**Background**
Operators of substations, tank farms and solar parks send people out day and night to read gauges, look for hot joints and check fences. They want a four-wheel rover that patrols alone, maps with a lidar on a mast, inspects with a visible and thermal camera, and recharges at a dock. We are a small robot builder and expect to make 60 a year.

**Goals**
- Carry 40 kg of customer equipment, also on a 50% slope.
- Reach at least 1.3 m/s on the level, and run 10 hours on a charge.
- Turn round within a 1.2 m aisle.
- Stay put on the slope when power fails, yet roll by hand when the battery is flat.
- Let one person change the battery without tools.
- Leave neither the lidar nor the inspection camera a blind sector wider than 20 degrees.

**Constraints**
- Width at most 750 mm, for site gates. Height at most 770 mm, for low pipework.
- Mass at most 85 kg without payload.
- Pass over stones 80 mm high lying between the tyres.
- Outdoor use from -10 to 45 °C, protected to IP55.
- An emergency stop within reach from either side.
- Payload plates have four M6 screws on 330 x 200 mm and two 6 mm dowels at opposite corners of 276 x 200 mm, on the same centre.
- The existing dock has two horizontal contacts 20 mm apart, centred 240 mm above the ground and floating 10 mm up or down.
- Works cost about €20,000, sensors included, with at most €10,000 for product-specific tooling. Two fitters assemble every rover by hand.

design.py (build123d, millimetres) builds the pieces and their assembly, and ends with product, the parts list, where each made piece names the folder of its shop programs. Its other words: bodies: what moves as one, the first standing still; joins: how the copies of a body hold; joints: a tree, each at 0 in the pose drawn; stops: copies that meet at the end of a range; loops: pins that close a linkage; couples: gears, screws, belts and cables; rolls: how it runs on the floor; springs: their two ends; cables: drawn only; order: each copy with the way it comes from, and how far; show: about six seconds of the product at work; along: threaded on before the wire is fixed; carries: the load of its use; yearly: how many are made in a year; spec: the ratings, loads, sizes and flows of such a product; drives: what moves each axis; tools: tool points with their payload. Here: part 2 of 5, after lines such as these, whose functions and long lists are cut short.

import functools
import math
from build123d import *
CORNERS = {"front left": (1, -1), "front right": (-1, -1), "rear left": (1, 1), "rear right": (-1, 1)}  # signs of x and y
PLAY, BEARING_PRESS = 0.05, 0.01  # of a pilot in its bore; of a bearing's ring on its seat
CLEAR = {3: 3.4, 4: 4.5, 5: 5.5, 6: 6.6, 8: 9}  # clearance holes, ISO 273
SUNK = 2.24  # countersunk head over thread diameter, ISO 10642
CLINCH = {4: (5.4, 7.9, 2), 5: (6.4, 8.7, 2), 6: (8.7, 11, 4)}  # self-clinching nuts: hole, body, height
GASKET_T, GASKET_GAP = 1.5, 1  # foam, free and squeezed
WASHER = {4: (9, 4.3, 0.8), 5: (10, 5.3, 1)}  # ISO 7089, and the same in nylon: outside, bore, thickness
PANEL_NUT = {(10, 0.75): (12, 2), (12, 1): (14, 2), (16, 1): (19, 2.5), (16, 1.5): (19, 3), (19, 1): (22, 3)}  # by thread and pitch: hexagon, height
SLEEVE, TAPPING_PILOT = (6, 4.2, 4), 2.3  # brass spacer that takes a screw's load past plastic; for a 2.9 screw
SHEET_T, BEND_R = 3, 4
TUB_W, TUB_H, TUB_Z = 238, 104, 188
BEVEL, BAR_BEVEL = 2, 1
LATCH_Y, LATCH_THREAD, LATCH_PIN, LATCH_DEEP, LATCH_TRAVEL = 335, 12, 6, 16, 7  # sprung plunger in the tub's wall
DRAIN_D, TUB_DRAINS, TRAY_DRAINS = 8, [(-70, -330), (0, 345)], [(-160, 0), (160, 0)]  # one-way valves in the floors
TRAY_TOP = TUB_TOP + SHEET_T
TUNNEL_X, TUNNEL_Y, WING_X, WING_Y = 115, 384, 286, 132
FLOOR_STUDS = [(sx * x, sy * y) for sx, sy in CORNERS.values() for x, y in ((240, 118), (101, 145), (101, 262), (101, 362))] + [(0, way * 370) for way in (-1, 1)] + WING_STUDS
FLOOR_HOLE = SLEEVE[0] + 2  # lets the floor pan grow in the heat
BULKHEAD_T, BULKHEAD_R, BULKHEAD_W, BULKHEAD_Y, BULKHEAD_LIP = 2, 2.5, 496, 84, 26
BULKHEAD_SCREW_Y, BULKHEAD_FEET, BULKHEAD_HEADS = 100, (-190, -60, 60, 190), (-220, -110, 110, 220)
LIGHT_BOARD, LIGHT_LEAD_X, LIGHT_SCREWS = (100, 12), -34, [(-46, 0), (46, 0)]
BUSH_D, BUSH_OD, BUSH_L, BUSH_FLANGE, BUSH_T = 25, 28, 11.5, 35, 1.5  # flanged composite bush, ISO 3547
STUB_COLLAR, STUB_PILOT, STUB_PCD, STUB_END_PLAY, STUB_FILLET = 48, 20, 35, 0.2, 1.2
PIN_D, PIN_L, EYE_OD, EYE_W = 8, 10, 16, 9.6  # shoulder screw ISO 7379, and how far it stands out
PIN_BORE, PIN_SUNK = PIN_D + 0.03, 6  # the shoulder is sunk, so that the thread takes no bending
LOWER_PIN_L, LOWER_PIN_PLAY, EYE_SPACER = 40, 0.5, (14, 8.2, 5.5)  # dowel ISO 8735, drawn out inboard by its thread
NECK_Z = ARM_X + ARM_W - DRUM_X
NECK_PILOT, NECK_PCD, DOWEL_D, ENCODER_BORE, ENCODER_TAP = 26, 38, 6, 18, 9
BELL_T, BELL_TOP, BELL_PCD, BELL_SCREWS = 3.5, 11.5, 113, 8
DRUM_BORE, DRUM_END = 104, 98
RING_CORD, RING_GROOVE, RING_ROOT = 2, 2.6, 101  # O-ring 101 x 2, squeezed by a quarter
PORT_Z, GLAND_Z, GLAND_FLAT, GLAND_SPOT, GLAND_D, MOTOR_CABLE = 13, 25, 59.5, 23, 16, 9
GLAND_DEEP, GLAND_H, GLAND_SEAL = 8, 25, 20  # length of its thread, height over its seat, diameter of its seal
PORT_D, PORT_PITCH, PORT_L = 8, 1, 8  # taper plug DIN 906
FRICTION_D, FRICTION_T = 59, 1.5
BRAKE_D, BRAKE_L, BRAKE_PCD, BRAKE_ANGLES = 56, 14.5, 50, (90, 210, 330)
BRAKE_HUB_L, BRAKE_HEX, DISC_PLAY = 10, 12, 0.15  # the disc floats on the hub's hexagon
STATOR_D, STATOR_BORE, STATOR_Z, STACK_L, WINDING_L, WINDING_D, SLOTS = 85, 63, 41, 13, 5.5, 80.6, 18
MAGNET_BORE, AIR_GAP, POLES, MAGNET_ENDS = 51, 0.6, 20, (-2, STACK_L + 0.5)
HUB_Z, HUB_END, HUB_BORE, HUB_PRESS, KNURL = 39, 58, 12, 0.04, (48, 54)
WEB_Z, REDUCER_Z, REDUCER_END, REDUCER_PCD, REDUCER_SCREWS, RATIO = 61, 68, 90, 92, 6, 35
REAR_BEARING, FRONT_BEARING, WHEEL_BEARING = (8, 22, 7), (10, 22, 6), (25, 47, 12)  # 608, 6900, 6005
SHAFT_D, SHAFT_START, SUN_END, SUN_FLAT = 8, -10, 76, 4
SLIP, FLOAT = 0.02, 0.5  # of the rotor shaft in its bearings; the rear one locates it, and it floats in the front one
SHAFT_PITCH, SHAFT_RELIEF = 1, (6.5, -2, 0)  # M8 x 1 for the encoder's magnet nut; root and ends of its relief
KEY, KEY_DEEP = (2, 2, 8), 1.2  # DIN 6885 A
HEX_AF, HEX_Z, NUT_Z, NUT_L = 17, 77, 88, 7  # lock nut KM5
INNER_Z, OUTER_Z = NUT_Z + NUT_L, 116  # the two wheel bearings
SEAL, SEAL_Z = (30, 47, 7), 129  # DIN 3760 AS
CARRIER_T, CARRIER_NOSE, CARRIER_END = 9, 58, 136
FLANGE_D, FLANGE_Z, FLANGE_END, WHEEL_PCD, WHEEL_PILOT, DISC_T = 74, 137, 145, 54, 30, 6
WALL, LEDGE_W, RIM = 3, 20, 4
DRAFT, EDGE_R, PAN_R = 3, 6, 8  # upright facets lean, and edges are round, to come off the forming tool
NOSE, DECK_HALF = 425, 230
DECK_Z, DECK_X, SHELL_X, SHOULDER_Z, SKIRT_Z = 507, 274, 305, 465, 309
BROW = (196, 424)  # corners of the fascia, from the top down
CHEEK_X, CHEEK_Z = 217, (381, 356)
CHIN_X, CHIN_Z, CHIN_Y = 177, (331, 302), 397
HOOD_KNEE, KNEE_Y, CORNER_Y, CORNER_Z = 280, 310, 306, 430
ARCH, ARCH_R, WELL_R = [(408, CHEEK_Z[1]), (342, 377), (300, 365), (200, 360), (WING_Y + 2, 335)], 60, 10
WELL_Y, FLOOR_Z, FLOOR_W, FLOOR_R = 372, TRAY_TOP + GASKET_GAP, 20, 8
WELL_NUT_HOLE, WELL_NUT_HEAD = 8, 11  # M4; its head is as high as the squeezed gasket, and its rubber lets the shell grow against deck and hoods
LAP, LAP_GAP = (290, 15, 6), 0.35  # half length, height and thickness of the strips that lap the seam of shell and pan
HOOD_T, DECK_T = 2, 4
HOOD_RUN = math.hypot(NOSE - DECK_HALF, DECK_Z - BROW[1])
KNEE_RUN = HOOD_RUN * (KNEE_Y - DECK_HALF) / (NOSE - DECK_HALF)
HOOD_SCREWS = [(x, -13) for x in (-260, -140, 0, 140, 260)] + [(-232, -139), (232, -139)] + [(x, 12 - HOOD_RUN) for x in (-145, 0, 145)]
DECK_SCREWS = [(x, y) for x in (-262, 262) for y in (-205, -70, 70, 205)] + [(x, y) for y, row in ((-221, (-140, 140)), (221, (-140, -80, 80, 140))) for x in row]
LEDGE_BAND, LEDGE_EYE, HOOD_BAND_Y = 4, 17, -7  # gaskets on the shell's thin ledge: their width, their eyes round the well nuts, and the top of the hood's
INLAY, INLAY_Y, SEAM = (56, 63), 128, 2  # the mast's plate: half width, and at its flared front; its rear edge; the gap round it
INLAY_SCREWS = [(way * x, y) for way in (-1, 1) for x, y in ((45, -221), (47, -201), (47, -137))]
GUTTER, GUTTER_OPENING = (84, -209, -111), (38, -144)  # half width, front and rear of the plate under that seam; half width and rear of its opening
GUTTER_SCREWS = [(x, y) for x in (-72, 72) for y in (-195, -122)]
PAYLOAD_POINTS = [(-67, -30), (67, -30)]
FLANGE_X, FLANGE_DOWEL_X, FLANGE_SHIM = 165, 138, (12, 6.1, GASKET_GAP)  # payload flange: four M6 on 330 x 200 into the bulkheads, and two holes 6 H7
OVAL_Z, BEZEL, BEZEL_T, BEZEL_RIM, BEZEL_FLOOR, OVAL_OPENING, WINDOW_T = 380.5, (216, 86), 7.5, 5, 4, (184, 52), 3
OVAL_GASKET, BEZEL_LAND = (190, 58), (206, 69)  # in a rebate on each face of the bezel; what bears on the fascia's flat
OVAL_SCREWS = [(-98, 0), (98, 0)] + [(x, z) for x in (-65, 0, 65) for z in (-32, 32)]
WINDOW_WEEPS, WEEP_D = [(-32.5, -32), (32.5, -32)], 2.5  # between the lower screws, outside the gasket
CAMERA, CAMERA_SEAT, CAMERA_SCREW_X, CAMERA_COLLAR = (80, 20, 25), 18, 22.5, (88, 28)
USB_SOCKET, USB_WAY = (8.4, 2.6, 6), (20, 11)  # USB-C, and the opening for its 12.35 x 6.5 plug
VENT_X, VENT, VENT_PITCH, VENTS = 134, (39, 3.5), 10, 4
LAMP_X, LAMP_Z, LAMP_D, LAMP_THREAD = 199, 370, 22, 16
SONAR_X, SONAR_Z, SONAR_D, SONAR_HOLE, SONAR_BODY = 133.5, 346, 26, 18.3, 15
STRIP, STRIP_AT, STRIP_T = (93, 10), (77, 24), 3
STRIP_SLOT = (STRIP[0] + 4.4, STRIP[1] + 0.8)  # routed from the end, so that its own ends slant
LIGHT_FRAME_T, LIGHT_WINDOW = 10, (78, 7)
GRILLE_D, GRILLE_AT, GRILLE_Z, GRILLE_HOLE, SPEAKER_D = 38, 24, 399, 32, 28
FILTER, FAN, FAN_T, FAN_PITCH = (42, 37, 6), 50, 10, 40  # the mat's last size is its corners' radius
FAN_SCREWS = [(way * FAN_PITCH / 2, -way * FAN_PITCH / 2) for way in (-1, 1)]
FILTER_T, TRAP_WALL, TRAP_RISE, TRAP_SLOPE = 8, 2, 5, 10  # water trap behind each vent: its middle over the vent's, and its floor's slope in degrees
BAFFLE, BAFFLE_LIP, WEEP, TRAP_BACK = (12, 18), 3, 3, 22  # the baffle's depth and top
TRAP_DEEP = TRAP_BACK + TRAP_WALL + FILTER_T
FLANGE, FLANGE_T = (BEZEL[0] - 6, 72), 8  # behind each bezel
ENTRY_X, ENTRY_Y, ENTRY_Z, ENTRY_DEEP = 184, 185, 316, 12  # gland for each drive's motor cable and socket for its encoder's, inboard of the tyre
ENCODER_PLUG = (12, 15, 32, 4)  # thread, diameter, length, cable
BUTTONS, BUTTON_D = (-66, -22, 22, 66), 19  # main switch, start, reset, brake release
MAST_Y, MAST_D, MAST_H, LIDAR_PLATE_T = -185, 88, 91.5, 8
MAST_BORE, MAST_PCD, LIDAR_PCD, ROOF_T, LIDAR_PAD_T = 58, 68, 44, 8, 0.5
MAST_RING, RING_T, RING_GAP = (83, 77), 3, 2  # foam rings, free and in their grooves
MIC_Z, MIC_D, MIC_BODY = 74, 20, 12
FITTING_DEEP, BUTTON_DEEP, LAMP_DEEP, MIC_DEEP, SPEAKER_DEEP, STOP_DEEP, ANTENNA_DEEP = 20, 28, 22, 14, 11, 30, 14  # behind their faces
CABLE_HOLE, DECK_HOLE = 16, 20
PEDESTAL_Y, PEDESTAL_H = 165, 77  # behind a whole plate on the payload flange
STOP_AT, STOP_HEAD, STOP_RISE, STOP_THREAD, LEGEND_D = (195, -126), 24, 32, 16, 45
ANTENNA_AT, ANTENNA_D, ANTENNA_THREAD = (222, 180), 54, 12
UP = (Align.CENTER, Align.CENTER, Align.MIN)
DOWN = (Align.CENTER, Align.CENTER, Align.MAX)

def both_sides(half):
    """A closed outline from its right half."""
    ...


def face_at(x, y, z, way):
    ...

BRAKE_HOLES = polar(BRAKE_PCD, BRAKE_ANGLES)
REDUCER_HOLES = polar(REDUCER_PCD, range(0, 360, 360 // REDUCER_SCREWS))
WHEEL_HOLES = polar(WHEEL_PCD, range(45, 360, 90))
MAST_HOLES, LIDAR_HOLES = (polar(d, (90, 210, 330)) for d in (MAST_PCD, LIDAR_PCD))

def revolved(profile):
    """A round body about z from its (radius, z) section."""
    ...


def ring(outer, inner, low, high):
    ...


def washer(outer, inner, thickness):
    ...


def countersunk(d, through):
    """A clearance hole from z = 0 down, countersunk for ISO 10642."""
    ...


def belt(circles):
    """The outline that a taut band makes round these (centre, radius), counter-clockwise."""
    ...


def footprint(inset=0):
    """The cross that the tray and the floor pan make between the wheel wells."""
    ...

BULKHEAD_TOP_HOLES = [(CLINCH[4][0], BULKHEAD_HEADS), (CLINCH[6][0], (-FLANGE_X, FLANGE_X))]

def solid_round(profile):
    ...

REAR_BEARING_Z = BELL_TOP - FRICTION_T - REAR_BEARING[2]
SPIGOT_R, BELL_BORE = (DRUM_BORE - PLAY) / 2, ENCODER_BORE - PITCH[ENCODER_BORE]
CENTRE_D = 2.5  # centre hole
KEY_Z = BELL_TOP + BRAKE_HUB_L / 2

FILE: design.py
def rotor_shaft_profiles():
    """The brake's end, without the thread's relief; the hub's seat; the sun wheel's end, which finds its bearing before the magnets reach the stator."""
    end, seat, front, step, collar = SHAFT_D / 2, (HUB_BORE + HUB_PRESS) / 2, (FRONT_BEARING[0] - SLIP) / 2, BELL_TOP + BRAKE_HUB_L, WEB_Z - FLOAT
    rear = end - SLIP / 2
    return ([(end - 0.6, SHAFT_START), (end, SHAFT_START + 0.6), (end, SHAFT_RELIEF[1]), (rear, SHAFT_RELIEF[2]), (rear, step), (seat - 0.3, step)],
            [(seat - 0.3, HUB_Z - 1), (seat, HUB_Z), (seat, HUB_END), (seat + 0.7, HUB_END)],
            [(seat + 0.7, collar), (front, collar), (front, SUN_END - 1), (front - 0.6, SUN_END)])


def make_rotor_shaft():
    """The hub's seat is knurled over its last part."""
    with BuildPart() as shaft:
        add(solid_round(sum(rotor_shaft_profiles(), [])))
        add(ring(SHAFT_D + 1, *SHAFT_RELIEF), mode=Mode.SUBTRACT)
        with Locations((0, 0, SHAFT_START)):
            Cone(CENTRE_D / 2, 0, CENTRE_D / 2 * math.sqrt(3), align=UP, mode=Mode.SUBTRACT)
        with BuildSketch(Plane.XZ.offset(KEY_DEEP - SHAFT_D / 2)):  # the brake's key
            with Locations((0, KEY_Z)):
                SlotOverall(KEY[2], KEY[0], rotation=90)
        extrude(amount=-KEY[1], mode=Mode.SUBTRACT)
        with Locations((0, SUN_FLAT, REDUCER_Z)):  # the flat that drives the sun wheel
            Box(HUB_BORE, SHAFT_D, SUN_END - REDUCER_Z, align=(Align.CENTER, Align.MIN, Align.MIN), mode=Mode.SUBTRACT)
    return shaft.part


def hub_profiles():
    seat, bore, shoulder = (MAGNET_BORE - 0.04) / 2, HUB_BORE / 2, STATOR_Z + MAGNET_ENDS[1]
    return [(seat - 0.5, HUB_Z), (seat, HUB_Z + 0.5), (seat, shoulder), (seat + 1.5, shoulder), (seat + 1.5, HUB_END)], [(bore + 0.5, HUB_Z), (bore, HUB_Z + 0.5), (bore, HUB_END - 0.5), (bore + 0.5, HUB_END)]


def make_rotor_hub():
    outside, bore = hub_profiles()
    return revolved(outside + bore[::-1])


CARRIER_GROOVE_Z = REDUCER_END + 2.5


def carrier_profiles():
    """Outside and bore of the bearing carrier, without the seal's groove."""
    seat, shoulder, nose, top = (WHEEL_BEARING[1] - BEARING_PRESS) / 2, WHEEL_BEARING[1] / 2 - 3, CARRIER_NOSE / 2, REDUCER_END + CARRIER_T
    outside = [(SPIGOT_R - 0.5, REDUCER_END), (SPIGOT_R, REDUCER_END + 0.5), (SPIGOT_R, top - 0.5), (SPIGOT_R - 0.5, top), (nose + 6, top), (nose, top + 12), (nose, CARRIER_END - 1), (nose - 1, CARRIER_END)]
    inboard = [(seat + 0.5, REDUCER_END), (seat, REDUCER_END + 1), (seat, INNER_Z + WHEEL_BEARING[2]), (shoulder, INNER_Z + WHEEL_BEARING[2])]
    outboard = [(shoulder, OUTER_Z), (seat, OUTER_Z), (seat, CARRIER_END - 1), (seat + 0.4, CARRIER_END)]
    return outside, inboard, outboard


def make_bearing_carrier():
    outside, inboard, outboard = carrier_profiles()
    with BuildPart() as carrier:
        add(revolved(outside + (inboard + outboard)[::-1]))
        add(ring(DRUM_BORE, RING_ROOT, CARRIER_GROOVE_Z, CARRIER_GROOVE_Z + RING_GROOVE), mode=Mode.SUBTRACT)
        with Locations(*REDUCER_HOLES):
            Hole(CLEAR[5] / 2)
    return carrier.part


SPACER, SPACER_L = (31, 25.2), OUTER_Z - INNER_Z - WHEEL_BEARING[2]


def make_bearing_spacer():
    return ring(*SPACER, 0, SPACER_L)


HEX_D, THREAD_PITCH, RELIEF_D, RELIEF_W = 20, 1.5, 22.6, 3  # the shaft's end, M25 x 1.5
RELIEF_Z = INNER_Z - 1


def output_shaft_profile(stock=0):
    """Without the thread's relief; stock is what is left for grinding on the seats."""
    end, seat, track, flange, pilot = HEX_D / 2, WHEEL_BEARING[0] / 2, SEAL[0] / 2, FLANGE_D / 2, (WHEEL_PILOT - PLAY) / 2
    fit, shoulder, tip = seat + BEARING_PRESS / 2 + stock, OUTER_Z + WHEEL_BEARING[2], FLANGE_END + DISC_T - 1
    return [(end - 1, HEX_Z), (end, HEX_Z + 1), (end, NUT_Z - 0.5), (seat - 1, NUT_Z - 0.5), (seat, NUT_Z + 0.5), (seat, RELIEF_Z + 1), (fit, RELIEF_Z + 2), (fit, shoulder), (track - 0.3, shoulder),
            (track, shoulder + 0.8), (track + stock, shoulder + 1.2), (track + stock, FLANGE_Z), (flange - 0.5, FLANGE_Z), (flange, FLANGE_Z + 0.5),
            (flange, FLANGE_END - 0.5), (flange - 0.5, FLANGE_END), (pilot, FLANGE_END), (pilot, tip - 1), (pilot - 1, tip)]


def make_output_shaft():
    with BuildPart() as shaft:
        add(solid_round(output_shaft_profile()))
        add(ring(WHEEL_BEARING[0] + 1, RELIEF_D, RELIEF_Z, RELIEF_Z + RELIEF_W), mode=Mode.SUBTRACT)
        with BuildSketch(Plane.XY.offset(HEX_Z)):  # hexagon for the planet carrier
            Circle(HEX_D / 2 + 1)
            RegularPolygon(HEX_AF / 2, 6, major_radius=False, mode=Mode.SUBTRACT)
        extrude(amount=NUT_Z - 0.5 - HEX_Z, mode=Mode.SUBTRACT)
        with Locations(*[(x, y, FLANGE_END) for x, y in WHEEL_HOLES]):
            Hole(8 / 2, FLANGE_END - FLANGE_Z)
    return shaft.part


# ======== Shell
def through(a, b, c):
    """The facet through three corners, facing outward."""
    way = (Vector(b) - Vector(a)).cross(Vector(c) - Vector(a))
    return Plane(a, x_dir=Vector(b) - Vector(a), z_dir=way if way.dot(Vector(a) - Vector(0, 0, OVAL_Z)) > 0 else -way)


def upright(at, way, lean):
    """A wall through this point that faces this way, and leans back by lean."""
    along = Vector(0, 0, 1).cross(Vector(way))
    return Plane(at, x_dir=along, z_dir=Vector(way).rotate(Axis((0, 0, 0), along), -lean))


def up_to(wall, z, along=0):
    """The same wall with its origin at this height."""
    return Plane(wall.from_local_coords((along, (z - wall.origin.Z) / wall.y_dir.Z, 0)), x_dir=wall.x_dir, z_dir=wall.z_dir)


def underneath(z):
    return Plane((0, 0, z), z_dir=(0, 0, -1))


# Facets of the quarter at +x and -y; the rear repeats them
HOOD = Plane((0, -DECK_HALF, DECK_Z), x_dir=(1, 0, 0), z_dir=(0, BROW[1] - DECK_Z, NOSE - DECK_HALF))
KNEE = HOOD.from_local_coords((HOOD_KNEE, -KNEE_RUN, 0))
SEAT_Z, HOOD_SEAT = DECK_Z - DECK_T - GASKET_GAP, -HOOD_T - GASKET_GAP
FASCIA = up_to(upright((0, -NOSE, BROW[1]), (0, -1, 0), DRAFT), OVAL_Z)
FLANK = upright((SHELL_X, -CORNER_Y, GRILLE_Z), (1, 0, 0), DRAFT)
LIGHT_FACET = through((BROW[0], -NOSE, BROW[1]), KNEE, up_to(FASCIA, CHEEK_Z[0], CHEEK_X).origin)
GRILLE_FACET = upright(FLANK.origin, (FLANK.origin - up_to(FASCIA, GRILLE_Z, CHEEK_X).origin).cross(Vector(0, 0, 1)), DRAFT)
FACETS = [Plane.XY.offset(SEAT_Z), HOOD.offset(HOOD_SEAT), FASCIA, FLANK, LIGHT_FACET, GRILLE_FACET,
          through((DECK_X, -DECK_HALF, DECK_Z), KNEE, up_to(FLANK, CORNER_Z).origin),
          through((DECK_X, 0, DECK_Z), up_to(FLANK, SHOULDER_Z).origin, up_to(FLANK, SHOULDER_Z, 1).origin)]

# Walls of the floor pan, which is drawn the other way
TUNNEL_WALL, END_WALL = upright((TUNNEL_X, 0, FLOOR_Z), (1, 0, 0), -DRAFT), upright((0, -TUNNEL_Y, FLOOR_Z), (0, -1, 0), -DRAFT)
WING_WALL, WELL_WALL = upright((WING_X, 0, FLOOR_Z), (1, 0, 0), -DRAFT), upright((0, -WING_Y, FLOOR_Z), (0, -1, 0), -DRAFT)
CHIN_BACK, CHIN_SIDE = upright((0, -WELL_Y, CHIN_Z[1]), (0, 1, 0), -DRAFT), upright((CHIN_X, 0, CHIN_Z[0]), (1, 0, 0), -DRAFT)
CHIN = through((0, 1 - NOSE, CHIN_Z[0]), (0, -CHIN_Y, CHIN_Z[1]), (1, -CHIN_Y, CHIN_Z[1]))
CHEEK = through((CHIN_X, 0, CHIN_Z[0]), (CHEEK_X, 0, CHEEK_Z[1]), (CHEEK_X, 1, CHEEK_Z[1]))
PAN_TOP = Plane.XY.offset(GRILLE_Z)
PAN_BODIES = [[underneath(FLOOR_Z), TUNNEL_WALL, END_WALL], [underneath(FLOOR_Z), WING_WALL, WELL_WALL],
              [underneath(CHIN_Z[1]), CHIN, CHIN_SIDE, CHIN_BACK], [underneath(CHIN_Z[0]), CHEEK, CHIN_BACK]]
STOCK = (SHELL_X + 35, NOSE + 35)  # half the forming tools' width and length


def quartered(plane, at, sx, sy):
    """A place on a facet of that quarter, carried to the corner with these signs."""
    flip = lambda v: Vector(v.X * sx, -v.Y * sy, v.Z)
    return Plane(flip(plane.from_local_coords((*at, 0))), x_dir=flip(plane.x_dir), z_dir=flip(plane.z_dir)).location


STRIPS, MOTOR_ENTRIES, ENCODER_ENTRIES = ([quartered(facet, at, *signs) for signs in CORNERS.values()] for facet, at in (
    (LIGHT_FACET, (STRIP_AT[0], -STRIP_AT[1])), (up_to(WELL_WALL, ENTRY_Z), (ENTRY_X, 0)), (up_to(TUNNEL_WALL, ENTRY_Z), (-ENTRY_Y, 0))))
GRILLES = [quartered(GRILLE_FACET, (-GRILLE_AT, 0), sx, -1) for sx in (1, -1)]
FACES, HOODS = ([facet.location, Rot(0, 0, 180) * facet.location] for facet in (FASCIA, HOOD))
NOSE_FACE, TAIL_FACE = FACES
SONARS = [quartered(FASCIA, (SONAR_X, SONAR_Z - OVAL_Z), *signs) for signs in CORNERS.values()]
LAMPS = [NOSE_FACE * Pos(x, LAMP_Z - OVAL_Z) for x in (LAMP_X, -LAMP_X)]


def faceted(facets, wall, radius=EDGE_R):
    """The body behind these facets of a quarter, on both sides and at both ends, with round edges; with a wall, the room inside it."""
    with BuildPart(mode=Mode.PRIVATE) as body:
        with Locations((0, 0, TUB_Z)):
            Box(*STOCK, DECK_Z, align=(Align.MIN, Align.MAX, Align.MIN))
        for facet in facets:
            split(bisect_by=facet.offset(-radius), keep=Keep.BOTTOM)
        mirror(about=Plane.YZ)
        mirror(about=Plane.XZ)
        rounded = [offset(solid, radius - wall, mode=Mode.PRIVATE) for solid in body.solids()]
    return rounded


def arches(wall):
    """What lies above the wheel arches and the skirt, seen from the side."""
    with BuildSketch(mode=Mode.PRIVATE) as side:
        Polygon(*both_sides([(WING_Y, SKIRT_Z), *ARCH[::-1], (STOCK[1] + PAN_R, CHEEK_Z[1]), (STOCK[1] + PAN_R, 2 * DECK_Z)]), align=None)
        fillet([v for v in side.vertices() if ARCH[-1][0] + 1 < abs(v.X) < NOSE], ARCH_R)
        fillet([v for v in side.vertices() if abs(v.X) < ARCH[-1][0] + 1], WELL_R)
        if wall:
            offset(amount=-wall)
    return side.sketch


@functools.cache
def belly(wall=0):
    """All that lies above the floor pan's lower face; with a wall, above its upper face."""
    with BuildPart(mode=Mode.PRIVATE) as body:
        extrude(Plane.YZ * arches(wall), STOCK[0] + PAN_R, both=True)
        for facets in PAN_BODIES:
            add(faceted(facets + [PAN_TOP], wall, PAN_R))
    return body.part


def hood_outline(inset, top):
    """The hood's facet drawn in by inset, up to this line near the deck."""
    with BuildSketch(mode=Mode.PRIVATE) as hood:
        Polygon(*both_sides([(BROW[0], -HOOD_RUN), (HOOD_KNEE, -KNEE_RUN), (DECK_X, top + inset)]), align=None)
        offset(amount=-inset, kind=Kind.INTERSECTION)
    return hood.sketch


DECK = (2 * (DECK_X - RIM), 2 * DECK_HALF - 1)
DECK_OPENING, OPENING_R = (DECK[0] - 2 * LEDGE_W, 2 * (DECK_HALF - LEDGE_W)), 10
DECK_NUTS = DECK_SCREWS + [p for p in INLAY_SCREWS if p[1] < -DECK_OPENING[1] / 2]
WELL_NUTS = [at * Pos(x, y, HOOD_SEAT) for at in HOODS for x, y in HOOD_SCREWS] + [Pos(x, y, SEAT_Z) for x, y in DECK_NUTS]
SHELL_HOLES = [(WELL_NUT_HOLE, WELL_NUTS), (CLEAR[3], [at * Pos(x, y) for at in FACES for x, y in OVAL_SCREWS]), (SONAR_HOLE, SONARS), (LAMP_THREAD + 0.4, LAMPS), (GRILLE_HOLE, GRILLES)]
PAN_HOLES = [(FLOOR_HOLE, [face_at(x, y, FLOOR_Z, (0, 0, -1)) for x, y in FLOOR_STUDS]), (GLAND_D + 0.4, MOTOR_ENTRIES), (ENCODER_PLUG[0] + 0.4, ENCODER_ENTRIES)]
VENT_SLOTS = [(x, (k - (VENTS - 1) / 2) * VENT_PITCH) for x in (-VENT_X, VENT_X) for k in range(VENTS)]


def top_openings():
    """Under the deck and the hoods, seen from above."""
    corners = [HOOD.from_local_coords((v.X, v.Y, HOOD_SEAT)) for v in (edge @ 0 for edge in hood_outline(RIM + LEDGE_W, -RIM - LEDGE_W).wire().order_edges())]
    with BuildSketch(mode=Mode.PRIVATE) as openings:
        with PolarLocations(0, 2):
            Polygon(*[(p.X, p.Y) for p in corners], align=None)
        Rectangle(*DECK_OPENING)
        fillet(openings.vertices(), OPENING_R)
    return openings.sketch


def make_shell():
    with BuildPart() as shell:
        add(faceted(FACETS, 0))
        add(faceted(FACETS, WALL), mode=Mode.SUBTRACT)
        add(belly(WALL), mode=Mode.INTERSECT)
        extrude(Plane.XY.offset(GRILLE_Z) * top_openings(), DECK_Z, mode=Mode.SUBTRACT)
        with BuildSketch(*[Plane(at.position, x_dir=(1, 0, 0), z_dir=(0, 1, 0)) for at in FACES]):
            SlotOverall(*OVAL_OPENING)
            with Locations(*VENT_SLOTS):
                SlotOverall(*VENT)
        extrude(amount=2 * WALL, both=True, mode=Mode.SUBTRACT)
        for at in STRIPS:
            with BuildSketch(Plane(at).offset(-WALL / 2)):
                SlotOverall(*STRIP_SLOT)
            extrude(amount=2 * WALL, dir=(0, 1, 0), both=True, mode=Mode.SUBTRACT)
        for d, places in SHELL_HOLES:
            with Locations(*places):
                Hole(d / 2, WALL + 1)
    return shell.part


def pan_outline():
    """Follows the foot of the shell, a little inside it."""
    flank = [(up_to(FLANK, z).origin.X - 0.5, y) for y, z in [(WING_Y - 3 * WELL_R, SKIRT_Z), *ARCH[:1:-1]]]
    fascia = [(x, -up_to(FASCIA, z).origin.Y - 0.5) for x, z in ((CHEEK_X, CHEEK_Z[1]), (CHIN_X, CHIN_Z[0]))]
    half = flank[:-1] + [(flank[-1][0], CORNER_Y)] + fascia
    with BuildSketch(mode=Mode.PRIVATE) as outline:
        Polygon(*both_sides([(x, -y) for x, y in half[::-1]] + half), align=None)
    return outline.sketch


def floor_opening():
    with BuildSketch(mode=Mode.PRIVATE) as opening:
        add(footprint(FLOOR_W))
        fillet(opening.vertices(), FLOOR_R)
    return opening.sketch


def make_floor_pan():
    """Forms chins and wheel wells, and stands on the tray; the shell is bonded on its rim."""
    with BuildPart() as pan:
        extrude(Plane.XY.offset(TRAY_TOP) * pan_outline(), GRILLE_Z - TRAY_TOP)
        add(belly(), mode=Mode.INTERSECT)
        add(belly(WALL), mode=Mode.SUBTRACT)
        extrude(Plane.XY.offset(TRAY_TOP) * floor_opening(), 2 * WALL, mode=Mode.SUBTRACT)
        for d, places in PAN_HOLES:
            with Locations(*places):
                Hole(d / 2, WALL + 1)
    return pan.part


def make_lap_strip():
    """Is bonded on the pan's rim along each flank; it locates the shell, and gives its bond a lap. Drawn in the rover's y and z."""
    with BuildPart() as strip:
        with BuildSketch():
            add(arches(WALL))
            add(arches(WALL + LAP[1]), mode=Mode.SUBTRACT)
            Rectangle(2 * LAP[0], 2 * DECK_Z, mode=Mode.INTERSECT)
        extrude(amount=LAP[2])
    return strip.part


def make_floor_gasket():
    with BuildPart() as gasket:
        with BuildSketch():
            add(footprint(PAN_R - 2))
            add(floor_opening(), mode=Mode.SUBTRACT)
            with Locations(*FLOOR_STUDS):
                Circle(SLEEVE[0] / 2 + 0.1, mode=Mode.SUBTRACT)
        extrude(amount=GASKET_T)
    return gasket.part


INSERT = {3: (4, 4), 4: (5, 6)}  # heat-set inserts: hole, length


def insert_hole(d, depth):
    with BuildPart(mode=Mode.PRIVATE) as hole:
        Cylinder(INSERT[d][0] / 2, depth, align=DOWN)
    return hole.part


def bezel_flange():
    """Is bonded behind the shell's wall, at z = 0, and takes the bezel's screws in blind holes."""
    with BuildPart(mode=Mode.PRIVATE) as flange:
        with BuildSketch():
            SlotOverall(*FLANGE)
            SlotOverall(*OVAL_OPENING, mode=Mode.SUBTRACT)
        extrude(amount=-FLANGE_T)
        with Locations(*OVAL_SCREWS):
            add(insert_hole(3, FLANGE_T - 2), mode=Mode.SUBTRACT)
    return flange.part


def water_trap():
    """Stands behind a vent. Spray strikes the baffle and runs down the floor and out by the lowest slot; the air goes over the baffle and through the mat."""
    sill, top, inside = VENT_SLOTS[0][1] - VENT[1] / 2, TRAP_RISE + FAN / 2 - TRAP_WALL, FAN - 2 * TRAP_WALL
    floor = lambda depth: sill + depth * math.tan(math.radians(TRAP_SLOPE))
    (front, crest), side = BAFFLE, Plane((0, 0, 0), x_dir=(0, 0, -1), z_dir=(1, 0, 0))
    with BuildPart(mode=Mode.PRIVATE) as trap:
        with BuildSketch():
            with Locations((0, TRAP_RISE)):
                RectangleRounded(FAN, FAN, 2)
        extrude(amount=-TRAP_DEEP)
        with BuildSketch(side):
            Polygon((0, sill), (front, floor(front)), (front, crest - TRAP_WALL), (front - BAFFLE_LIP, crest - TRAP_WALL), (front - BAFFLE_LIP, crest), (front + TRAP_WALL, crest),
                    (front + TRAP_WALL, floor(front + TRAP_WALL)), (TRAP_BACK, floor(TRAP_BACK)), (TRAP_BACK, top), (0, top), align=None)
        extrude(amount=inside / 2, both=True, mode=Mode.SUBTRACT)
        with BuildSketch(side.offset(-inside / 2), side.offset(inside / 2 - WEEP)):  # weep holes, beside the slots' line of sight
            Polygon((0, sill), (TRAP_BACK, floor(TRAP_BACK)), (TRAP_BACK, floor(TRAP_BACK) + WEEP), (0, sill + WEEP), align=None)
        extrude(amount=WEEP, mode=Mode.SUBTRACT)
        with BuildSketch(Plane((0, TRAP_RISE, -TRAP_DEEP))):
            RectangleRounded(FILTER[0] - 1, FILTER[1] - 1, FILTER[2])
            with Locations(*FAN_SCREWS):
                Circle(TAPPING_PILOT / 2)
        extrude(amount=FILTER_T, mode=Mode.SUBTRACT)
        with BuildSketch(Plane((0, TRAP_RISE, -TRAP_BACK))):
            RectangleRounded(FILTER[0] - 5, FILTER[1] - 5, FILTER[2] - 2)
        extrude(amount=-TRAP_WALL, mode=Mode.SUBTRACT)
    return trap.part


def make_fan_frame():
    """The bezel's flange with a water trap on each side."""
    with BuildPart() as frame:
        with BuildSketch():
            Rectangle(2 * VENT_X - FAN + TRAP_WALL, FAN / 2)
            SlotOverall(FLANGE[0] - 2, FLANGE[1] - 2, mode=Mode.SUBTRACT)
        extrude(amount=-FLANGE_T)
        add(bezel_flange())
        with GridLocations(2 * VENT_X, 0, 2, 1):
            add(water_trap())
    return frame.part


def make_camera_housing():
    with BuildPart() as housing:
        add(make_fan_frame())
        with BuildSketch():
            SlotOverall(OVAL_OPENING[0] + 4, OVAL_OPENING[1] + 4)
        extrude(amount=-CAMERA_SEAT)
        with BuildSketch():
            SlotOverall(*OVAL_OPENING)
        extrude(amount=WALL - CAMERA_SEAT, mode=Mode.SUBTRACT)
        with BuildSketch(Plane.XY.offset(WALL - CAMERA_SEAT)):  # holds the camera's gasket against the window
            SlotOverall(*CAMERA_COLLAR)
            SlotOverall(CAMERA[0] + 0.6, CAMERA[1] + 0.6, mode=Mode.SUBTRACT)
        extrude(amount=CAMERA_SEAT + BEZEL_FLOOR - GASKET_GAP)
        with BuildSketch():
            SlotOverall(*USB_WAY)
            with GridLocations(2 * CAMERA_SCREW_X, 0, 2, 1):
                Circle(CLEAR[3] / 2)
        extrude(amount=-CAMERA_SEAT, mode=Mode.SUBTRACT)
    return housing.part


def make_light_frame():
    """Is bonded behind a light slot, at z = 0; the strip seals its front, and the board is screwed to its back."""
    with BuildPart() as frame:
        with BuildSketch():
            SlotOverall(STRIP_SLOT[0] + 8, STRIP_SLOT[1] + 7)
            RectangleRounded(*LIGHT_WINDOW, 1, mode=Mode.SUBTRACT)
        extrude(amount=-LIGHT_FRAME_T)
        with Locations(*[(x, y, -LIGHT_FRAME_T) for x, y in LIGHT_SCREWS]):
            Cylinder(TAPPING_PILOT / 2, LIGHT_FRAME_T - 1.4, align=UP, mode=Mode.SUBTRACT)
    return frame.part


def make_hood():
    with BuildPart() as hood:
        with BuildSketch() as outline:
            add(hood_outline(RIM, -1))
            fillet(outline.vertices(), 2)
            with Locations(*HOOD_SCREWS):
                Circle(CLEAR[4] / 2, mode=Mode.SUBTRACT)
        extrude(amount=HOOD_T)
    return hood.part


def make_hood_gasket():
    """A narrow band, which the shell's ledge can keep squeezed between the screws."""
    with BuildPart() as gasket:
        with BuildSketch():
            add(hood_outline(RIM, HOOD_BAND_Y))
            add(hood_outline(RIM + LEDGE_BAND, HOOD_BAND_Y - LEDGE_BAND), mode=Mode.SUBTRACT)
            with Locations(*HOOD_SCREWS):
                Circle(LEDGE_EYE / 2)
                Circle(WELL_NUT_HEAD / 2 + 0.2, mode=Mode.SUBTRACT)
            add(hood_outline(RIM, -1.5), mode=Mode.INTERSECT)
        extrude(amount=GASKET_T)
    return gasket.part


def inlay_outline(gap):
    half = [(INLAY[1] + gap, -DECK[1] / 2), (INLAY[0] + gap, MAST_Y), (INLAY[0] + gap, gap - INLAY_Y)]
    with BuildSketch(mode=Mode.PRIVATE) as inlay:
        Polygon(*both_sides(half), align=None)
    return inlay.sketch


HEAD_NUTS, FLANGE_NUTS = ([(x, y) for y in (-BULKHEAD_SCREW_Y, BULKHEAD_SCREW_Y) for x in row] for _, row in BULKHEAD_TOP_HOLES)
FLANGE_DOWELS = [(way * FLANGE_DOWEL_X, way * BULKHEAD_SCREW_Y) for way in (-1, 1)]
GUTTER_TAPS = GUTTER_SCREWS + [p for p in INLAY_SCREWS if p not in DECK_NUTS]
DECK_SUNK = DECK_SCREWS + HEAD_NUTS + GUTTER_SCREWS
STOPS = [(sx * STOP_AT[0], STOP_AT[1]) for sx in (1, -1)]
ANTENNAS = [(sx * ANTENNA_AT[0], ANTENNA_AT[1]) for sx in (1, -1)]
PEDESTAL_SCREWS = [(x, y + PEDESTAL_Y) for x, y in MAST_HOLES]
MAST_SCREWS = [(x, y + MAST_Y) for x, y in MAST_HOLES]


def make_deck():
    with BuildPart() as deck:
        with BuildSketch() as outline:
            Rectangle(*DECK)
            add(inlay_outline(SEAM), mode=Mode.SUBTRACT)
            fillet(outline.vertices(), 2)
            for d, places in ((STOP_THREAD + 0.2, STOPS), (ANTENNA_THREAD + 0.4, ANTENNAS), (CLEAR[4], PEDESTAL_SCREWS), (DECK_HOLE, [(0, PEDESTAL_Y)]), (CLINCH[6][0], PAYLOAD_POINTS),
                              (CLEAR[6], FLANGE_NUTS), (DOWEL_D, FLANGE_DOWELS)):
                with Locations(*places):
                    Circle(d / 2, mode=Mode.SUBTRACT)
        extrude(amount=DECK_T)
        with Locations(*[(x, y, DECK_T) for x, y in DECK_SUNK]):
            add(countersunk(4, DECK_T), mode=Mode.SUBTRACT)
    return deck.part


def make_mast_plate():
    """Lets the mast come off without the deck."""
    with BuildPart() as plate:
        with BuildSketch() as outline:
            add(inlay_outline(0))
            fillet(outline.vertices(), 2)
            for d, places in ((CLEAR[4], MAST_SCREWS), (DECK_HOLE, [(0, MAST_Y)])):
                with Locations(*places):
                    Circle(d / 2, mode=Mode.SUBTRACT)
        extrude(amount=DECK_T)
        with Locations(*[(x, y, DECK_T) for x, y in INLAY_SCREWS]):
            add(countersunk(4, DECK_T), mode=Mode.SUBTRACT)
    return plate.part


def gutter_outline(reach=0, rear_reach=0):
    """A U under the seam of the mast's plate; with a reach, its legs or its back run on so far."""
    (half, front, rear), (inner, back) = GUTTER, GUTTER_OPENING
    with BuildSketch(mode=Mode.PRIVATE) as outline:
        Polygon(*both_sides([(inner, back), (inner, front - reach), (half, front - reach), (half, rear + rear_reach)]), align=None)
    return outline.sketch


def make_mast_gutter():
    """Hangs under the deck, carries the mast's plate, and presses the deck's gasket against both."""
    with BuildPart() as gutter:
        with BuildSketch() as outline:
            add(gutter_outline())
            fillet(outline.vertices(), 2)
            with Locations(*GUTTER_TAPS):
                Circle(4 / 2, mode=Mode.SUBTRACT)
        extrude(amount=DECK_T)
    return gutter.part


def make_deck_gasket():
    """One sheet: a narrow band on the shell's ledge, and strips over both bulkheads and the gutter, so that it surrounds every screw and underlies the seam."""
    outside = DECK[0], DECK[1] - 2
    with BuildPart() as gasket:
        with BuildSketch():
            Rectangle(*outside)
            Rectangle(*[side - 2 * LEDGE_BAND for side in outside], mode=Mode.SUBTRACT)
            with Locations(*DECK_NUTS):
                Circle(LEDGE_EYE / 2)
            with GridLocations(0, 2 * BULKHEAD_SCREW_Y, 1, 2):
                Rectangle(DECK[0], 2 * (BULKHEAD_Y + BULKHEAD_LIP - BULKHEAD_SCREW_Y))
            add(gutter_outline(LEDGE_W, 2))
            Rectangle(*outside, mode=Mode.INTERSECT)
            for d, places in ((WELL_NUT_HEAD, DECK_NUTS), (WASHER[5][0], HEAD_NUTS + GUTTER_TAPS), (FLANGE_SHIM[0], FLANGE_NUTS)):
                with Locations(*places):
                    Circle(d / 2 + 0.2, mode=Mode.SUBTRACT)
        extrude(amount=GASKET_T)
    return gasket.part


PANE = (BEZEL[0] - 2 * BEZEL_RIM, BEZEL[1] - 2 * BEZEL_RIM)
PANE_SEAT = (PANE[0] + 1, PANE[1] + 1)
OVAL_REBATE = (OVAL_GASKET[0] + 0.2, OVAL_GASKET[1] + 0.2)

def make_bezel():
    with BuildPart() as bezel:
        with BuildSketch():
            SlotOverall(*BEZEL)
        extrude(amount=BEZEL_T)
        chamfer(bezel.edges().group_by(Axis.Z)[-1], BEVEL)
        with BuildSketch(Plane.XY.offset(BEZEL_FLOOR)):
            SlotOverall(*PANE_SEAT)
        extrude(amount=BEZEL_T, mode=Mode.SUBTRACT)
        with BuildSketch():
            SlotOverall(*OVAL_OPENING)
            with Locations(*OVAL_SCREWS):
                Circle(CLEAR[3] / 2)
        extrude(amount=BEZEL_FLOOR, mode=Mode.SUBTRACT)
        with BuildSketch(Plane.XY, Plane.XY.offset(BEZEL_FLOOR - GASKET_GAP)):
            SlotOverall(*OVAL_REBATE)
        extrude(amount=GASKET_GAP, mode=Mode.SUBTRACT)
        with BuildSketch():
            SlotOverall(*BEZEL)
            SlotOverall(*BEZEL_LAND, mode=Mode.SUBTRACT)
        extrude(amount=GASKET_GAP, mode=Mode.SUBTRACT)
    return bezel.part


def oval_gasket(outside, inside):
    with BuildPart(mode=Mode.PRIVATE) as gasket:
        with BuildSketch():
            SlotOverall(*outside)
            SlotOverall(*inside, mode=Mode.SUBTRACT)
        extrude(amount=GASKET_T)
    return gasket.part


def make_bezel_gasket():
    return oval_gasket(OVAL_GASKET, OVAL_OPENING)


def make_camera_gasket():
    """Is stretched round the camera, and squeezed by the window."""
    return oval_gasket(CAMERA_COLLAR, (CAMERA[0] - 1, CAMERA[1] - 1))


def oval_pane(hole):
    with BuildSketch(mode=Mode.PRIVATE) as pane:
        SlotOverall(*PANE)
        with Locations(*OVAL_SCREWS):
            Circle(hole / 2, mode=Mode.SUBTRACT)
    return pane.sketch


def make_window():
    with BuildPart() as window:
        with BuildSketch():
            add(oval_pane(4))
            SlotOverall(CAMERA[0] + 1, CAMERA[1] + 1, mode=Mode.SUBTRACT)
            with Locations(*WINDOW_WEEPS):
                Circle(WEEP_D / 2, mode=Mode.SUBTRACT)
        extrude(amount=WINDOW_T)
    return window.part


def make_switch_panel():
    with BuildPart() as panel:
        with BuildSketch():
            add(oval_pane(CLEAR[3]))
            with Locations(*[(x, 0) for x in BUTTONS]):
                Circle(BUTTON_D / 2 + 0.1, mode=Mode.SUBTRACT)
        extrude(amount=WINDOW_T)
    return panel.part


def make_light_strip():
    with BuildPart() as strip:
        with BuildSketch():
            SlotOverall(*STRIP)
        extrude(amount=STRIP_T)
    return strip.part


def make_grille():
    with BuildPart() as grille:
        Cylinder(GRILLE_D / 2, 1.6, align=UP)
        chamfer(grille.edges().group_by(Axis.Z)[-1], 0.6)
        with BuildSketch():
            for r in (13.5, 9.5, 5.5):
                Circle(r)
                Circle(r - 1.8, mode=Mode.SUBTRACT)
            Circle(1.6)
            with PolarLocations(9, 3, 30):
                Rectangle(12, 1.4, mode=Mode.SUBTRACT)
        extrude(amount=1.6, mode=Mode.SUBTRACT)
        add(ring(GRILLE_HOLE - 0.4, SPEAKER_D + 0.3, -WALL - 2, 0))
    return grille.part


def make_air_filter():
    with BuildPart() as mat:
        with BuildSketch():
            RectangleRounded(*FILTER)
        extrude(amount=FILTER_T)
    return mat.part


def make_mast_ring():
    return washer(*MAST_RING, RING_T)


def ring_groove(size, z):
    return ring(size[0] + 0.4, size[1] - 0.4, z, z + RING_GAP)


def column(height):
    """Hollow and round, with a sensor on its roof; three screws hold its foot from below."""
    with BuildPart(mode=Mode.PRIVATE) as body:
        Cylinder(MAST_D / 2, height, align=UP)
        add(solid_round([(MAST_BORE / 2, 0), (MAST_BORE / 2, 10), (MAST_D / 2 - WALL, 16), (MAST_D / 2 - WALL, height - ROOF_T)]), mode=Mode.SUBTRACT)
        add([ring_groove(MAST_RING, z) for z in (0, height - RING_GAP)], mode=Mode.SUBTRACT)
        with Locations(*[face_at(x, y, 0, (0, 0, -1)) for x, y in MAST_HOLES]):
            add(insert_hole(4, 8), mode=Mode.SUBTRACT)
        extrude(Plane.XY.offset(height) * sensor_holes(), -ROOF_T, mode=Mode.SUBTRACT)
    return body.part


def make_mast():
    with BuildPart() as mast:
        add(column(MAST_H))
        with Locations(face_at(0, 2 - MAST_D / 2, MIC_Z, (0, -1, 0))):  # the microphone's seat
            Cylinder(MIC_D / 2 + 1, 5, align=DOWN)
            Cylinder(MIC_D / 2 + 0.3, 5, align=UP, mode=Mode.SUBTRACT)
            Hole(MIC_BODY / 2 + 0.15, 5)
    return mast.part


def sensor_holes():
    """Three screws and a cable, under the lidar and under the pan-tilt camera."""
    with BuildSketch(mode=Mode.PRIVATE) as holes:
        Circle(CABLE_HOLE / 2)
        with Locations(*LIDAR_HOLES):
            Circle(CLEAR[4] / 2)
    return holes.sketch


def make_lidar_plate():
    """Spreads the lidar's heat."""
    with BuildPart() as plate:
        Cylinder(MAST_D / 2, LIDAR_PLATE_T, align=UP)
        extrude(sensor_holes(), LIDAR_PLATE_T, mode=Mode.SUBTRACT)
    return plate.part


def make_pedestal():
    """Carries the pan-tilt camera."""
    return column(PEDESTAL_H)


# ======== Standard parts
def socket(d, top, depth):
    with BuildPart(mode=Mode.PRIVATE) as key:
        with BuildSketch(Plane.XY.offset(top)):
            RegularPolygon(0.33 * d, 6, major_radius=False)
        extrude(amount=-depth)
    return key.part


def shank(d, length):
    return [(0.4 * d, -length), (d / 2, 0.1 * d - length)]


@functools.cache
def screw(standard, d, length):
    """ISO 4762 cap, ISO 7380 button or ISO 10642 countersunk screw."""
    cap, button, sunk = {3: 5.5, 4: 7, 5: 8.5, 6: 10, 8: 13}[d] / 2, {3: 5.7, 4: 7.6, 5: 9.5, 6: 10.5, 8: 14}[d] / 2, SUNK * d / 2
    head = {"ISO4762": [(d / 2, 0), (cap, 0), (cap, 0.9 * d), (cap - 0.1 * d, d)],
            "ISO7380": [(d / 2, 0), (button, 0), (button, 0.08 * d), (0.8 * button, 0.34 * d), (0.45 * button, 0.55 * d)],
            "ISO10642": [(d / 2, d / 2 - sunk), (sunk, 0)]}[standard]
    with BuildPart() as part:
        add(solid_round(shank(d, length) + head))
        add(socket(d, head[-1][1], 0.45 * d), mode=Mode.SUBTRACT)
    return part.part


def make_shoulder_screw():
    """ISO 7379, 8 x 16, M6; origin at the shoulder."""
    length = PIN_SUNK + PIN_L
    with BuildPart() as part:
        add(solid_round(shank(6, 11) + [(3, 0), (PIN_D / 2, 0), (PIN_D / 2, length), (6.5, length), (6.5, length + 5), (6, length + 5.5)]))
        add(socket(6, length + 5.5, 3), mode=Mode.SUBTRACT)
    return part.part


def make_lower_pin():
    """ISO 8735, 8 m6 x 40, with M5 in the end at z = 0."""
    r = PIN_D / 2 + 0.007
    return revolved([(0, 10), (2.5, 10), (2.5, 0), (r - 0.4, 0), (r, 0.4), (r, LOWER_PIN_L - 1.2), (r - 0.4, LOWER_PIN_L), (0, LOWER_PIN_L)])


def make_port_plug():
    """DIN 906; its taper binds and seals in the thread."""
    with BuildPart() as part:
        add(solid_round(shank(PORT_D, PORT_L) + [(PORT_D / 2, 0)]))
        add(socket(6, 0, 4), mode=Mode.SUBTRACT)
    return part.part


def make_thumb_screw():
    """DIN 464, M5 x 16."""
    return solid_round(shank(5, 16) + [(2.5, 0), (5, 0), (5, 7.5), (10, 7.5), (10, 11), (9.5, 11.5)])


def tapping_screw(length):
    return solid_round([(0.3, -length), (1.45, 2.3 - length), (1.45, 0), (2.75, 0), (2.75, 1.4), (1.8, 2.4)])


def clinch_stud(length):
    """M4; its head lies flush in the sheet's far face, at z = 0."""
    return solid_round([(2, 0), (2, length - 0.5), (1.55, length)])


def make_stud_nut():
    """ISO 10511, M4."""
    with BuildPart() as nut:
        add(hexagon(7, 4, 0, 3.2))
        add(revolved([(2, 3.2), (3.3, 3.2), (2.8, 5), (2, 5)]))
    return nut.part


def make_payload_nut():
    """Self-clinching, M6, with a closed end."""
    hole, body, _ = CLINCH[6]
    return revolved([(3, -0.9), (hole / 2, -0.9), (hole / 2, 0), (body / 2, 0), (body / 2, 3), (4, 4), (4, 12), (0, 12), (0, 10), (2.5, 10), (2.5, 8), (3, 8)])


LUG_T, LUG_BARREL, LUG_END = 1.6, 4.2, 14


def make_cable_lug():
    """Ring terminal for 2.5 mm2 and M4; the wire leaves along x."""
    with BuildPart() as lug:
        with BuildSketch():
            add(belt([((0, 0), 4), ((7, 0), 1.5)]))
            Circle(4.3 / 2, mode=Mode.SUBTRACT)
        extrude(amount=LUG_T)
        with Locations(face_at(LUG_END, 0, LUG_BARREL / 2 + 0.05, (1, 0, 0))):
            Cylinder(LUG_BARREL / 2, 7, align=DOWN)
            Hole(1.3, 5)
    return lug.part


def clinch_nut(d):
    hole, body, height = CLINCH[d]
    return revolved([(d / 2, -0.9), (hole / 2, -0.9), (hole / 2, 0), (body / 2, 0), (body / 2, height), (d / 2, height)])


def make_well_nut():
    """With a closed end; the screw draws its brass nut up, and the rubber bulges behind the wall."""
    r, head = WELL_NUT_HOLE / 2, WELL_NUT_HEAD / 2
    bulge = [(r, -WALL - 2.5), (r + 0.5, -WALL - 1.5), (r + 0.5, -WALL), (r + 0.02, -WALL)]
    return revolved([(0, -14), (r - 0.6, -14), (r, -13.4), *bulge, (r + 0.02, 0), (head, 0), (head, GASKET_GAP), (2.1, GASKET_GAP), (2.1, -5.5), (2, -5.5), (2, -13), (0, -13)])


def hexagon(across, bore, low, high):
    with BuildPart(mode=Mode.PRIVATE) as nut:
        with BuildSketch(Plane.XY.offset(low)):
            RegularPolygon(across / 2, 6, major_radius=False)
            Circle(bore / 2, mode=Mode.SUBTRACT)
        extrude(amount=high - low)
    return nut.part


def thin_nut(d, pitch):
    """Panel nut; it stands on z = 0, and its corners are turned off on the outer face."""
    (across, height), r, lead_in = PANEL_NUT[d, pitch], d / 2, 0.2 * pitch
    with BuildPart(mode=Mode.PRIVATE) as nut:
        add(revolved([(r + lead_in, 0), (0.58 * across, 0), (0.58 * across, height - 0.052 * across), (0.49 * across, height), (r + lead_in, height), (r, height - lead_in), (r, lead_in)]))
        with BuildSketch():
            RegularPolygon(across / 2, 6, major_radius=False)
        extrude(amount=height, mode=Mode.INTERSECT)
    return nut.part


def bearing_rings(size):
    bore, outside, width = size
    parting = bore + 0.32 * (outside - bore)
    return ring(parting, bore, 0, width), ring(outside, parting + 0.2, 0, width)


def make_gland():
    """M16, for cables of 5 to 10."""
    r, bore = GLAND_D / 2, MOTOR_CABLE / 2 + 0.5
    with BuildPart() as gland:
        add(revolved([(bore, -GLAND_DEEP), (r, -GLAND_DEEP), (r, 3.5), (7.6, 3.5), (7.6, 5.5), (10.6, 5.5), (10.6, 19), (7.6, GLAND_H), (bore, GLAND_H)]))
        add(hexagon(19, GLAND_D, 0, 3.5))
    return gland.part


SOCKET_HEAD, SOCKET_NOSE = 3, 9


def panel_socket(thread, d, *_):
    """Its head seats on z = 0; the plug's ring screws onto its nose."""
    r, tip = thread / 2, SOCKET_HEAD + SOCKET_NOSE
    return solid_round([(r, -ENTRY_DEEP), (r, 0), (d / 2, 0), (d / 2, SOCKET_HEAD), (r, SOCKET_HEAD), (r, tip - 0.5), (r - 0.5, tip)])


def cable_plug(thread, d, length, cable):
    """Keyed, with a screw ring; its face lies at z = 0."""
    r, bore, deep = d / 2, cable / 2 + 0.2, SOCKET_NOSE + 1
    return revolved([(0, deep), (thread / 2, deep), (thread / 2, 0), (r, 0), (r, deep + 4), (r - 1.5, deep + 5), (r - 1.5, length - 7), (bore + 1.5, length), (bore, length), (bore, length - 8), (0, length - 8)])


def make_drain_valve():
    """Is buttoned into a floor whose upper face lies at z = 0; its skirt lifts to let water out, and shuts against a jet."""
    r, under = DRAIN_D / 2, -SHEET_T
    with BuildPart() as valve:
        add(solid_round([(r, under - 2.5), (r + 3, under - 0.8), (r + 3, under), (r, under), (r, 0), (r + 1.5, 0), (r + 1.5, 1)]))
        with Locations((0, 0, 1)):
            Hole(r - 1.5, SHEET_T + 1.5)
            Box(2 * DRAIN_D, 2, 1, align=DOWN, mode=Mode.SUBTRACT)
    return valve.part


LATCH_ROOM = (4, -10, 3)  # radius and floor of the room for the pin's collar, and the collar's height


def make_latch_body():
    r, bore, (room, floor, collar) = LATCH_THREAD / 2, LATCH_PIN / 2 + 0.03, LATCH_ROOM
    roof = floor + collar + LATCH_TRAVEL
    with BuildPart() as body:
        add(revolved([(bore, -LATCH_DEEP), (r, -LATCH_DEEP), (r, 6), (bore, 6), (bore, roof), (room + 0.1, roof), (room + 0.1, floor), (bore, floor)]))
        add(hexagon(17, LATCH_THREAD, 0, 6))
    return body.part


def make_latch_pin():
    r, tip, (room, floor, collar) = LATCH_PIN / 2, -LATCH_DEEP - LATCH_TRAVEL, LATCH_ROOM
    return solid_round([(r - 0.5, tip), (r, tip + 0.5), (r, floor), (room, floor), (room, floor + collar), (r, floor + collar), (r, 6.5), (7, 6.5), (7, 15), (12.5, 19), (12.5, 23), (10, 25)])


def grommet(hole, bore, wall=WALL, overlap=2, collar=1.5):
    """For a wall that lies below z = 0."""
    r, lip = hole / 2, hole / 2 + overlap
    return revolved([(bore / 2, -wall - 1.5), (lip, -wall - 1.5), (lip, -wall), (r, -wall), (r, 0), (lip, 0), (lip, collar), (bore / 2, collar)])


def make_sensor_sleeve():
    bore, hole, head = SONAR_BODY / 2, SONAR_HOLE / 2, SONAR_D / 2
    return revolved([(bore, -WALL - 1.5), (hole + 0.9, -WALL - 1.5), (hole + 0.9, -WALL), (hole, -WALL), (hole, 0), (head, 0), (head, 1.8), (head - 1.2, 3), (bore, 3)])


def make_range_sensor():
    """A rib on its case catches behind the sleeve."""
    r = SONAR_BODY / 2 + 0.1
    return solid_round([(r, -FITTING_DEEP), (r, -WALL - 5), (r + 0.6, -WALL - 1.5), (r, -WALL - 1.5), (r, 2)])


def make_towing_eye():
    """DIN 580, M8."""
    with BuildPart() as eye:
        add(solid_round(shank(8, 13) + [(4, 0), (10, 0), (10, 3), (7, 6)]))
        with Locations((0, 0, 18)):
            Torus(14, 4, rotation=(90, 0, 0))
    return eye.part


def make_bush():
    bore = BUSH_D / 2
    return revolved([(bore, BUSH_T - STUB_FILLET), (bore + STUB_FILLET, BUSH_T), (BUSH_FLANGE / 2, BUSH_T), (BUSH_FLANGE / 2, 0), (BUSH_OD / 2, 0), (BUSH_OD / 2, BUSH_T - BUSH_L), (bore, BUSH_T - BUSH_L)])


def o_ring(bore, cord):
    with BuildPart(mode=Mode.PRIVATE) as seal:
        Torus((bore + cord) / 2, cord / 2)
    return seal.part


def make_shaft_seal():
    r, outer, w = SEAL[0] / 2, SEAL[1] / 2, SEAL[2]
    return revolved([(r, w), (outer, w), (outer, 0), (outer - 2, 0), (outer - 2, w - 2), (r + 2, w - 2), (r + 2, 0.5), (r, 2), (r + 1.2, w - 2), (r, w - 0.6)])


def make_lock_nut():
    with BuildPart() as nut:
        add(revolved([(WHEEL_BEARING[0] / 2, 0), (19, 0), (19, NUT_L - 2), (15.8, NUT_L), (WHEEL_BEARING[0] / 2, NUT_L)]))
        with PolarLocations(19, 4):
            Box(4, 5, NUT_L, align=UP, mode=Mode.SUBTRACT)
    return nut.part


def make_key():
    with BuildPart() as key:
        with BuildSketch(Plane.XZ.offset(KEY_DEEP - SHAFT_D / 2)):
            SlotOverall(KEY[2], KEY[0], rotation=90)
        extrude(amount=-KEY[1])
    return key.part


# ======== Bought units of the drive
def make_stator():
    with BuildPart() as stack:
        add(ring(STATOR_D, STATOR_BORE, 0, STACK_L))
        with PolarLocations(STATOR_BORE / 2, SLOTS):
            Box(2.4, 1.2, STACK_L, align=UP, mode=Mode.SUBTRACT)
    return stack.part


def make_winding():
    """The coil ends on one face of the stack."""
    inner = STATOR_BORE + 2.6
    with BuildPart() as winding:
        add(ring(WINDING_D, inner, 0, WINDING_L))
        chamfer(winding.edges().group_by(Axis.Z)[-1], 1.6)
        with Locations((0, 0, 1.4)), PolarLocations((WINDING_D + inner) / 4, SLOTS):
            Box(10, 1.1, WINDING_L, align=UP, mode=Mode.SUBTRACT)
    return winding.part


def make_hall_board():
    with BuildPart() as board:
        add(ring(WINDING_D - 3, STATOR_BORE + 1, -1.2, 0))
        Box(STATOR_D, STATOR_D, 9, align=(Align.CENTER, Align.MAX, Align.CENTER), mode=Mode.SUBTRACT)
    return board.part


def make_magnet_ring():
    outer = STATOR_BORE - 2 * AIR_GAP
    with BuildPart() as rotor:
        add(ring(outer, MAGNET_BORE, *MAGNET_ENDS))
        with Locations((0, 0, MAGNET_ENDS[0])), PolarLocations(outer / 2, POLES):
            Box(6, 0.5, STACK_L + 4, align=UP, mode=Mode.SUBTRACT)
    return rotor.part


def make_brake_body():
    """Coil, armature plate and spacer sleeves."""
    with BuildPart() as body:
        add(ring(BRAKE_D, 15, 6.2, BRAKE_L))
        add(ring(BRAKE_D - 0.2, 15, 3.05, 6.05))
        with Locations(*BRAKE_HOLES):
            Cylinder(5.5 / 2, 9, align=UP)
            Hole(3.2 / 2)
    return body.part


def make_brake_disc():
    with BuildPart() as disc:
        with BuildSketch():
            Circle(BRAKE_PCD / 2 - 3.5)
            RegularPolygon((BRAKE_HEX + DISC_PLAY) / 2, 6, major_radius=False, mode=Mode.SUBTRACT)
        extrude(amount=3)
    return disc.part


def make_brake_hub():
    """Is clamped between the shaft's step and the rear bearing; its cone leads the hexagon into the disc."""
    nose, corner = BRAKE_HEX / 2 - 0.3, 0.58 * BRAKE_HEX
    with BuildPart() as hub:
        add(revolved([(SHAFT_D / 2, -FRICTION_T), (nose, -FRICTION_T), (corner, 0), (corner, BRAKE_HUB_L), (SHAFT_D / 2, BRAKE_HUB_L)]))
        add(hexagon(BRAKE_HEX, SHAFT_D - 1, -FRICTION_T, BRAKE_HUB_L), mode=Mode.INTERSECT)
        Box(KEY[0] + SLIP, SHAFT_D / 2 + 1, 3 * BRAKE_HUB_L, align=(Align.CENTER, Align.MIN, Align.CENTER), mode=Mode.SUBTRACT)
    return hub.part


ENCODER_Z, ENCODER_L, ENCODER_NOSE, ENCODER_D = NECK_Z - 4, 12, 7, 24


def make_encoder_head():
    """Screws into the end bell by its two flats, and shuts the drum with a flat seal under its shoulder."""
    seat, r, back = ENCODER_BORE / 2, ENCODER_D / 2, ENCODER_Z - ENCODER_L
    with BuildPart() as head:
        add(solid_round([(r - 0.5, back), (r, back + 0.5), (r, ENCODER_Z), (seat, ENCODER_Z), (seat, ENCODER_Z + ENCODER_NOSE)]))
        with Locations((0, 0, back)), GridLocations(26, 0, 2, 1):
            Box(5, ENCODER_D, 8, align=UP, mode=Mode.SUBTRACT)
    return head.part


def make_encoder_magnet():
    """A cap nut, which clamps the rear bearing and the brake's hub on the rotor shaft."""
    r, floor, mouth = SHAFT_D / 2, SHAFT_START - 0.6, SHAFT_RELIEF[1] - 0.5
    with BuildPart() as nut:
        add(revolved([(0, SHAFT_START - 3), (5.4, SHAFT_START - 3), (5.4, mouth), (6, mouth), (6, REAR_BEARING_Z), (r + 0.1, REAR_BEARING_Z), (r + 0.1, mouth), (r, mouth), (r, floor), (0, floor)]))
        add(hexagon(11, 10, SHAFT_START - 3, mouth))
    return nut.part


RING_GEAR, SUN_D = 76, 19
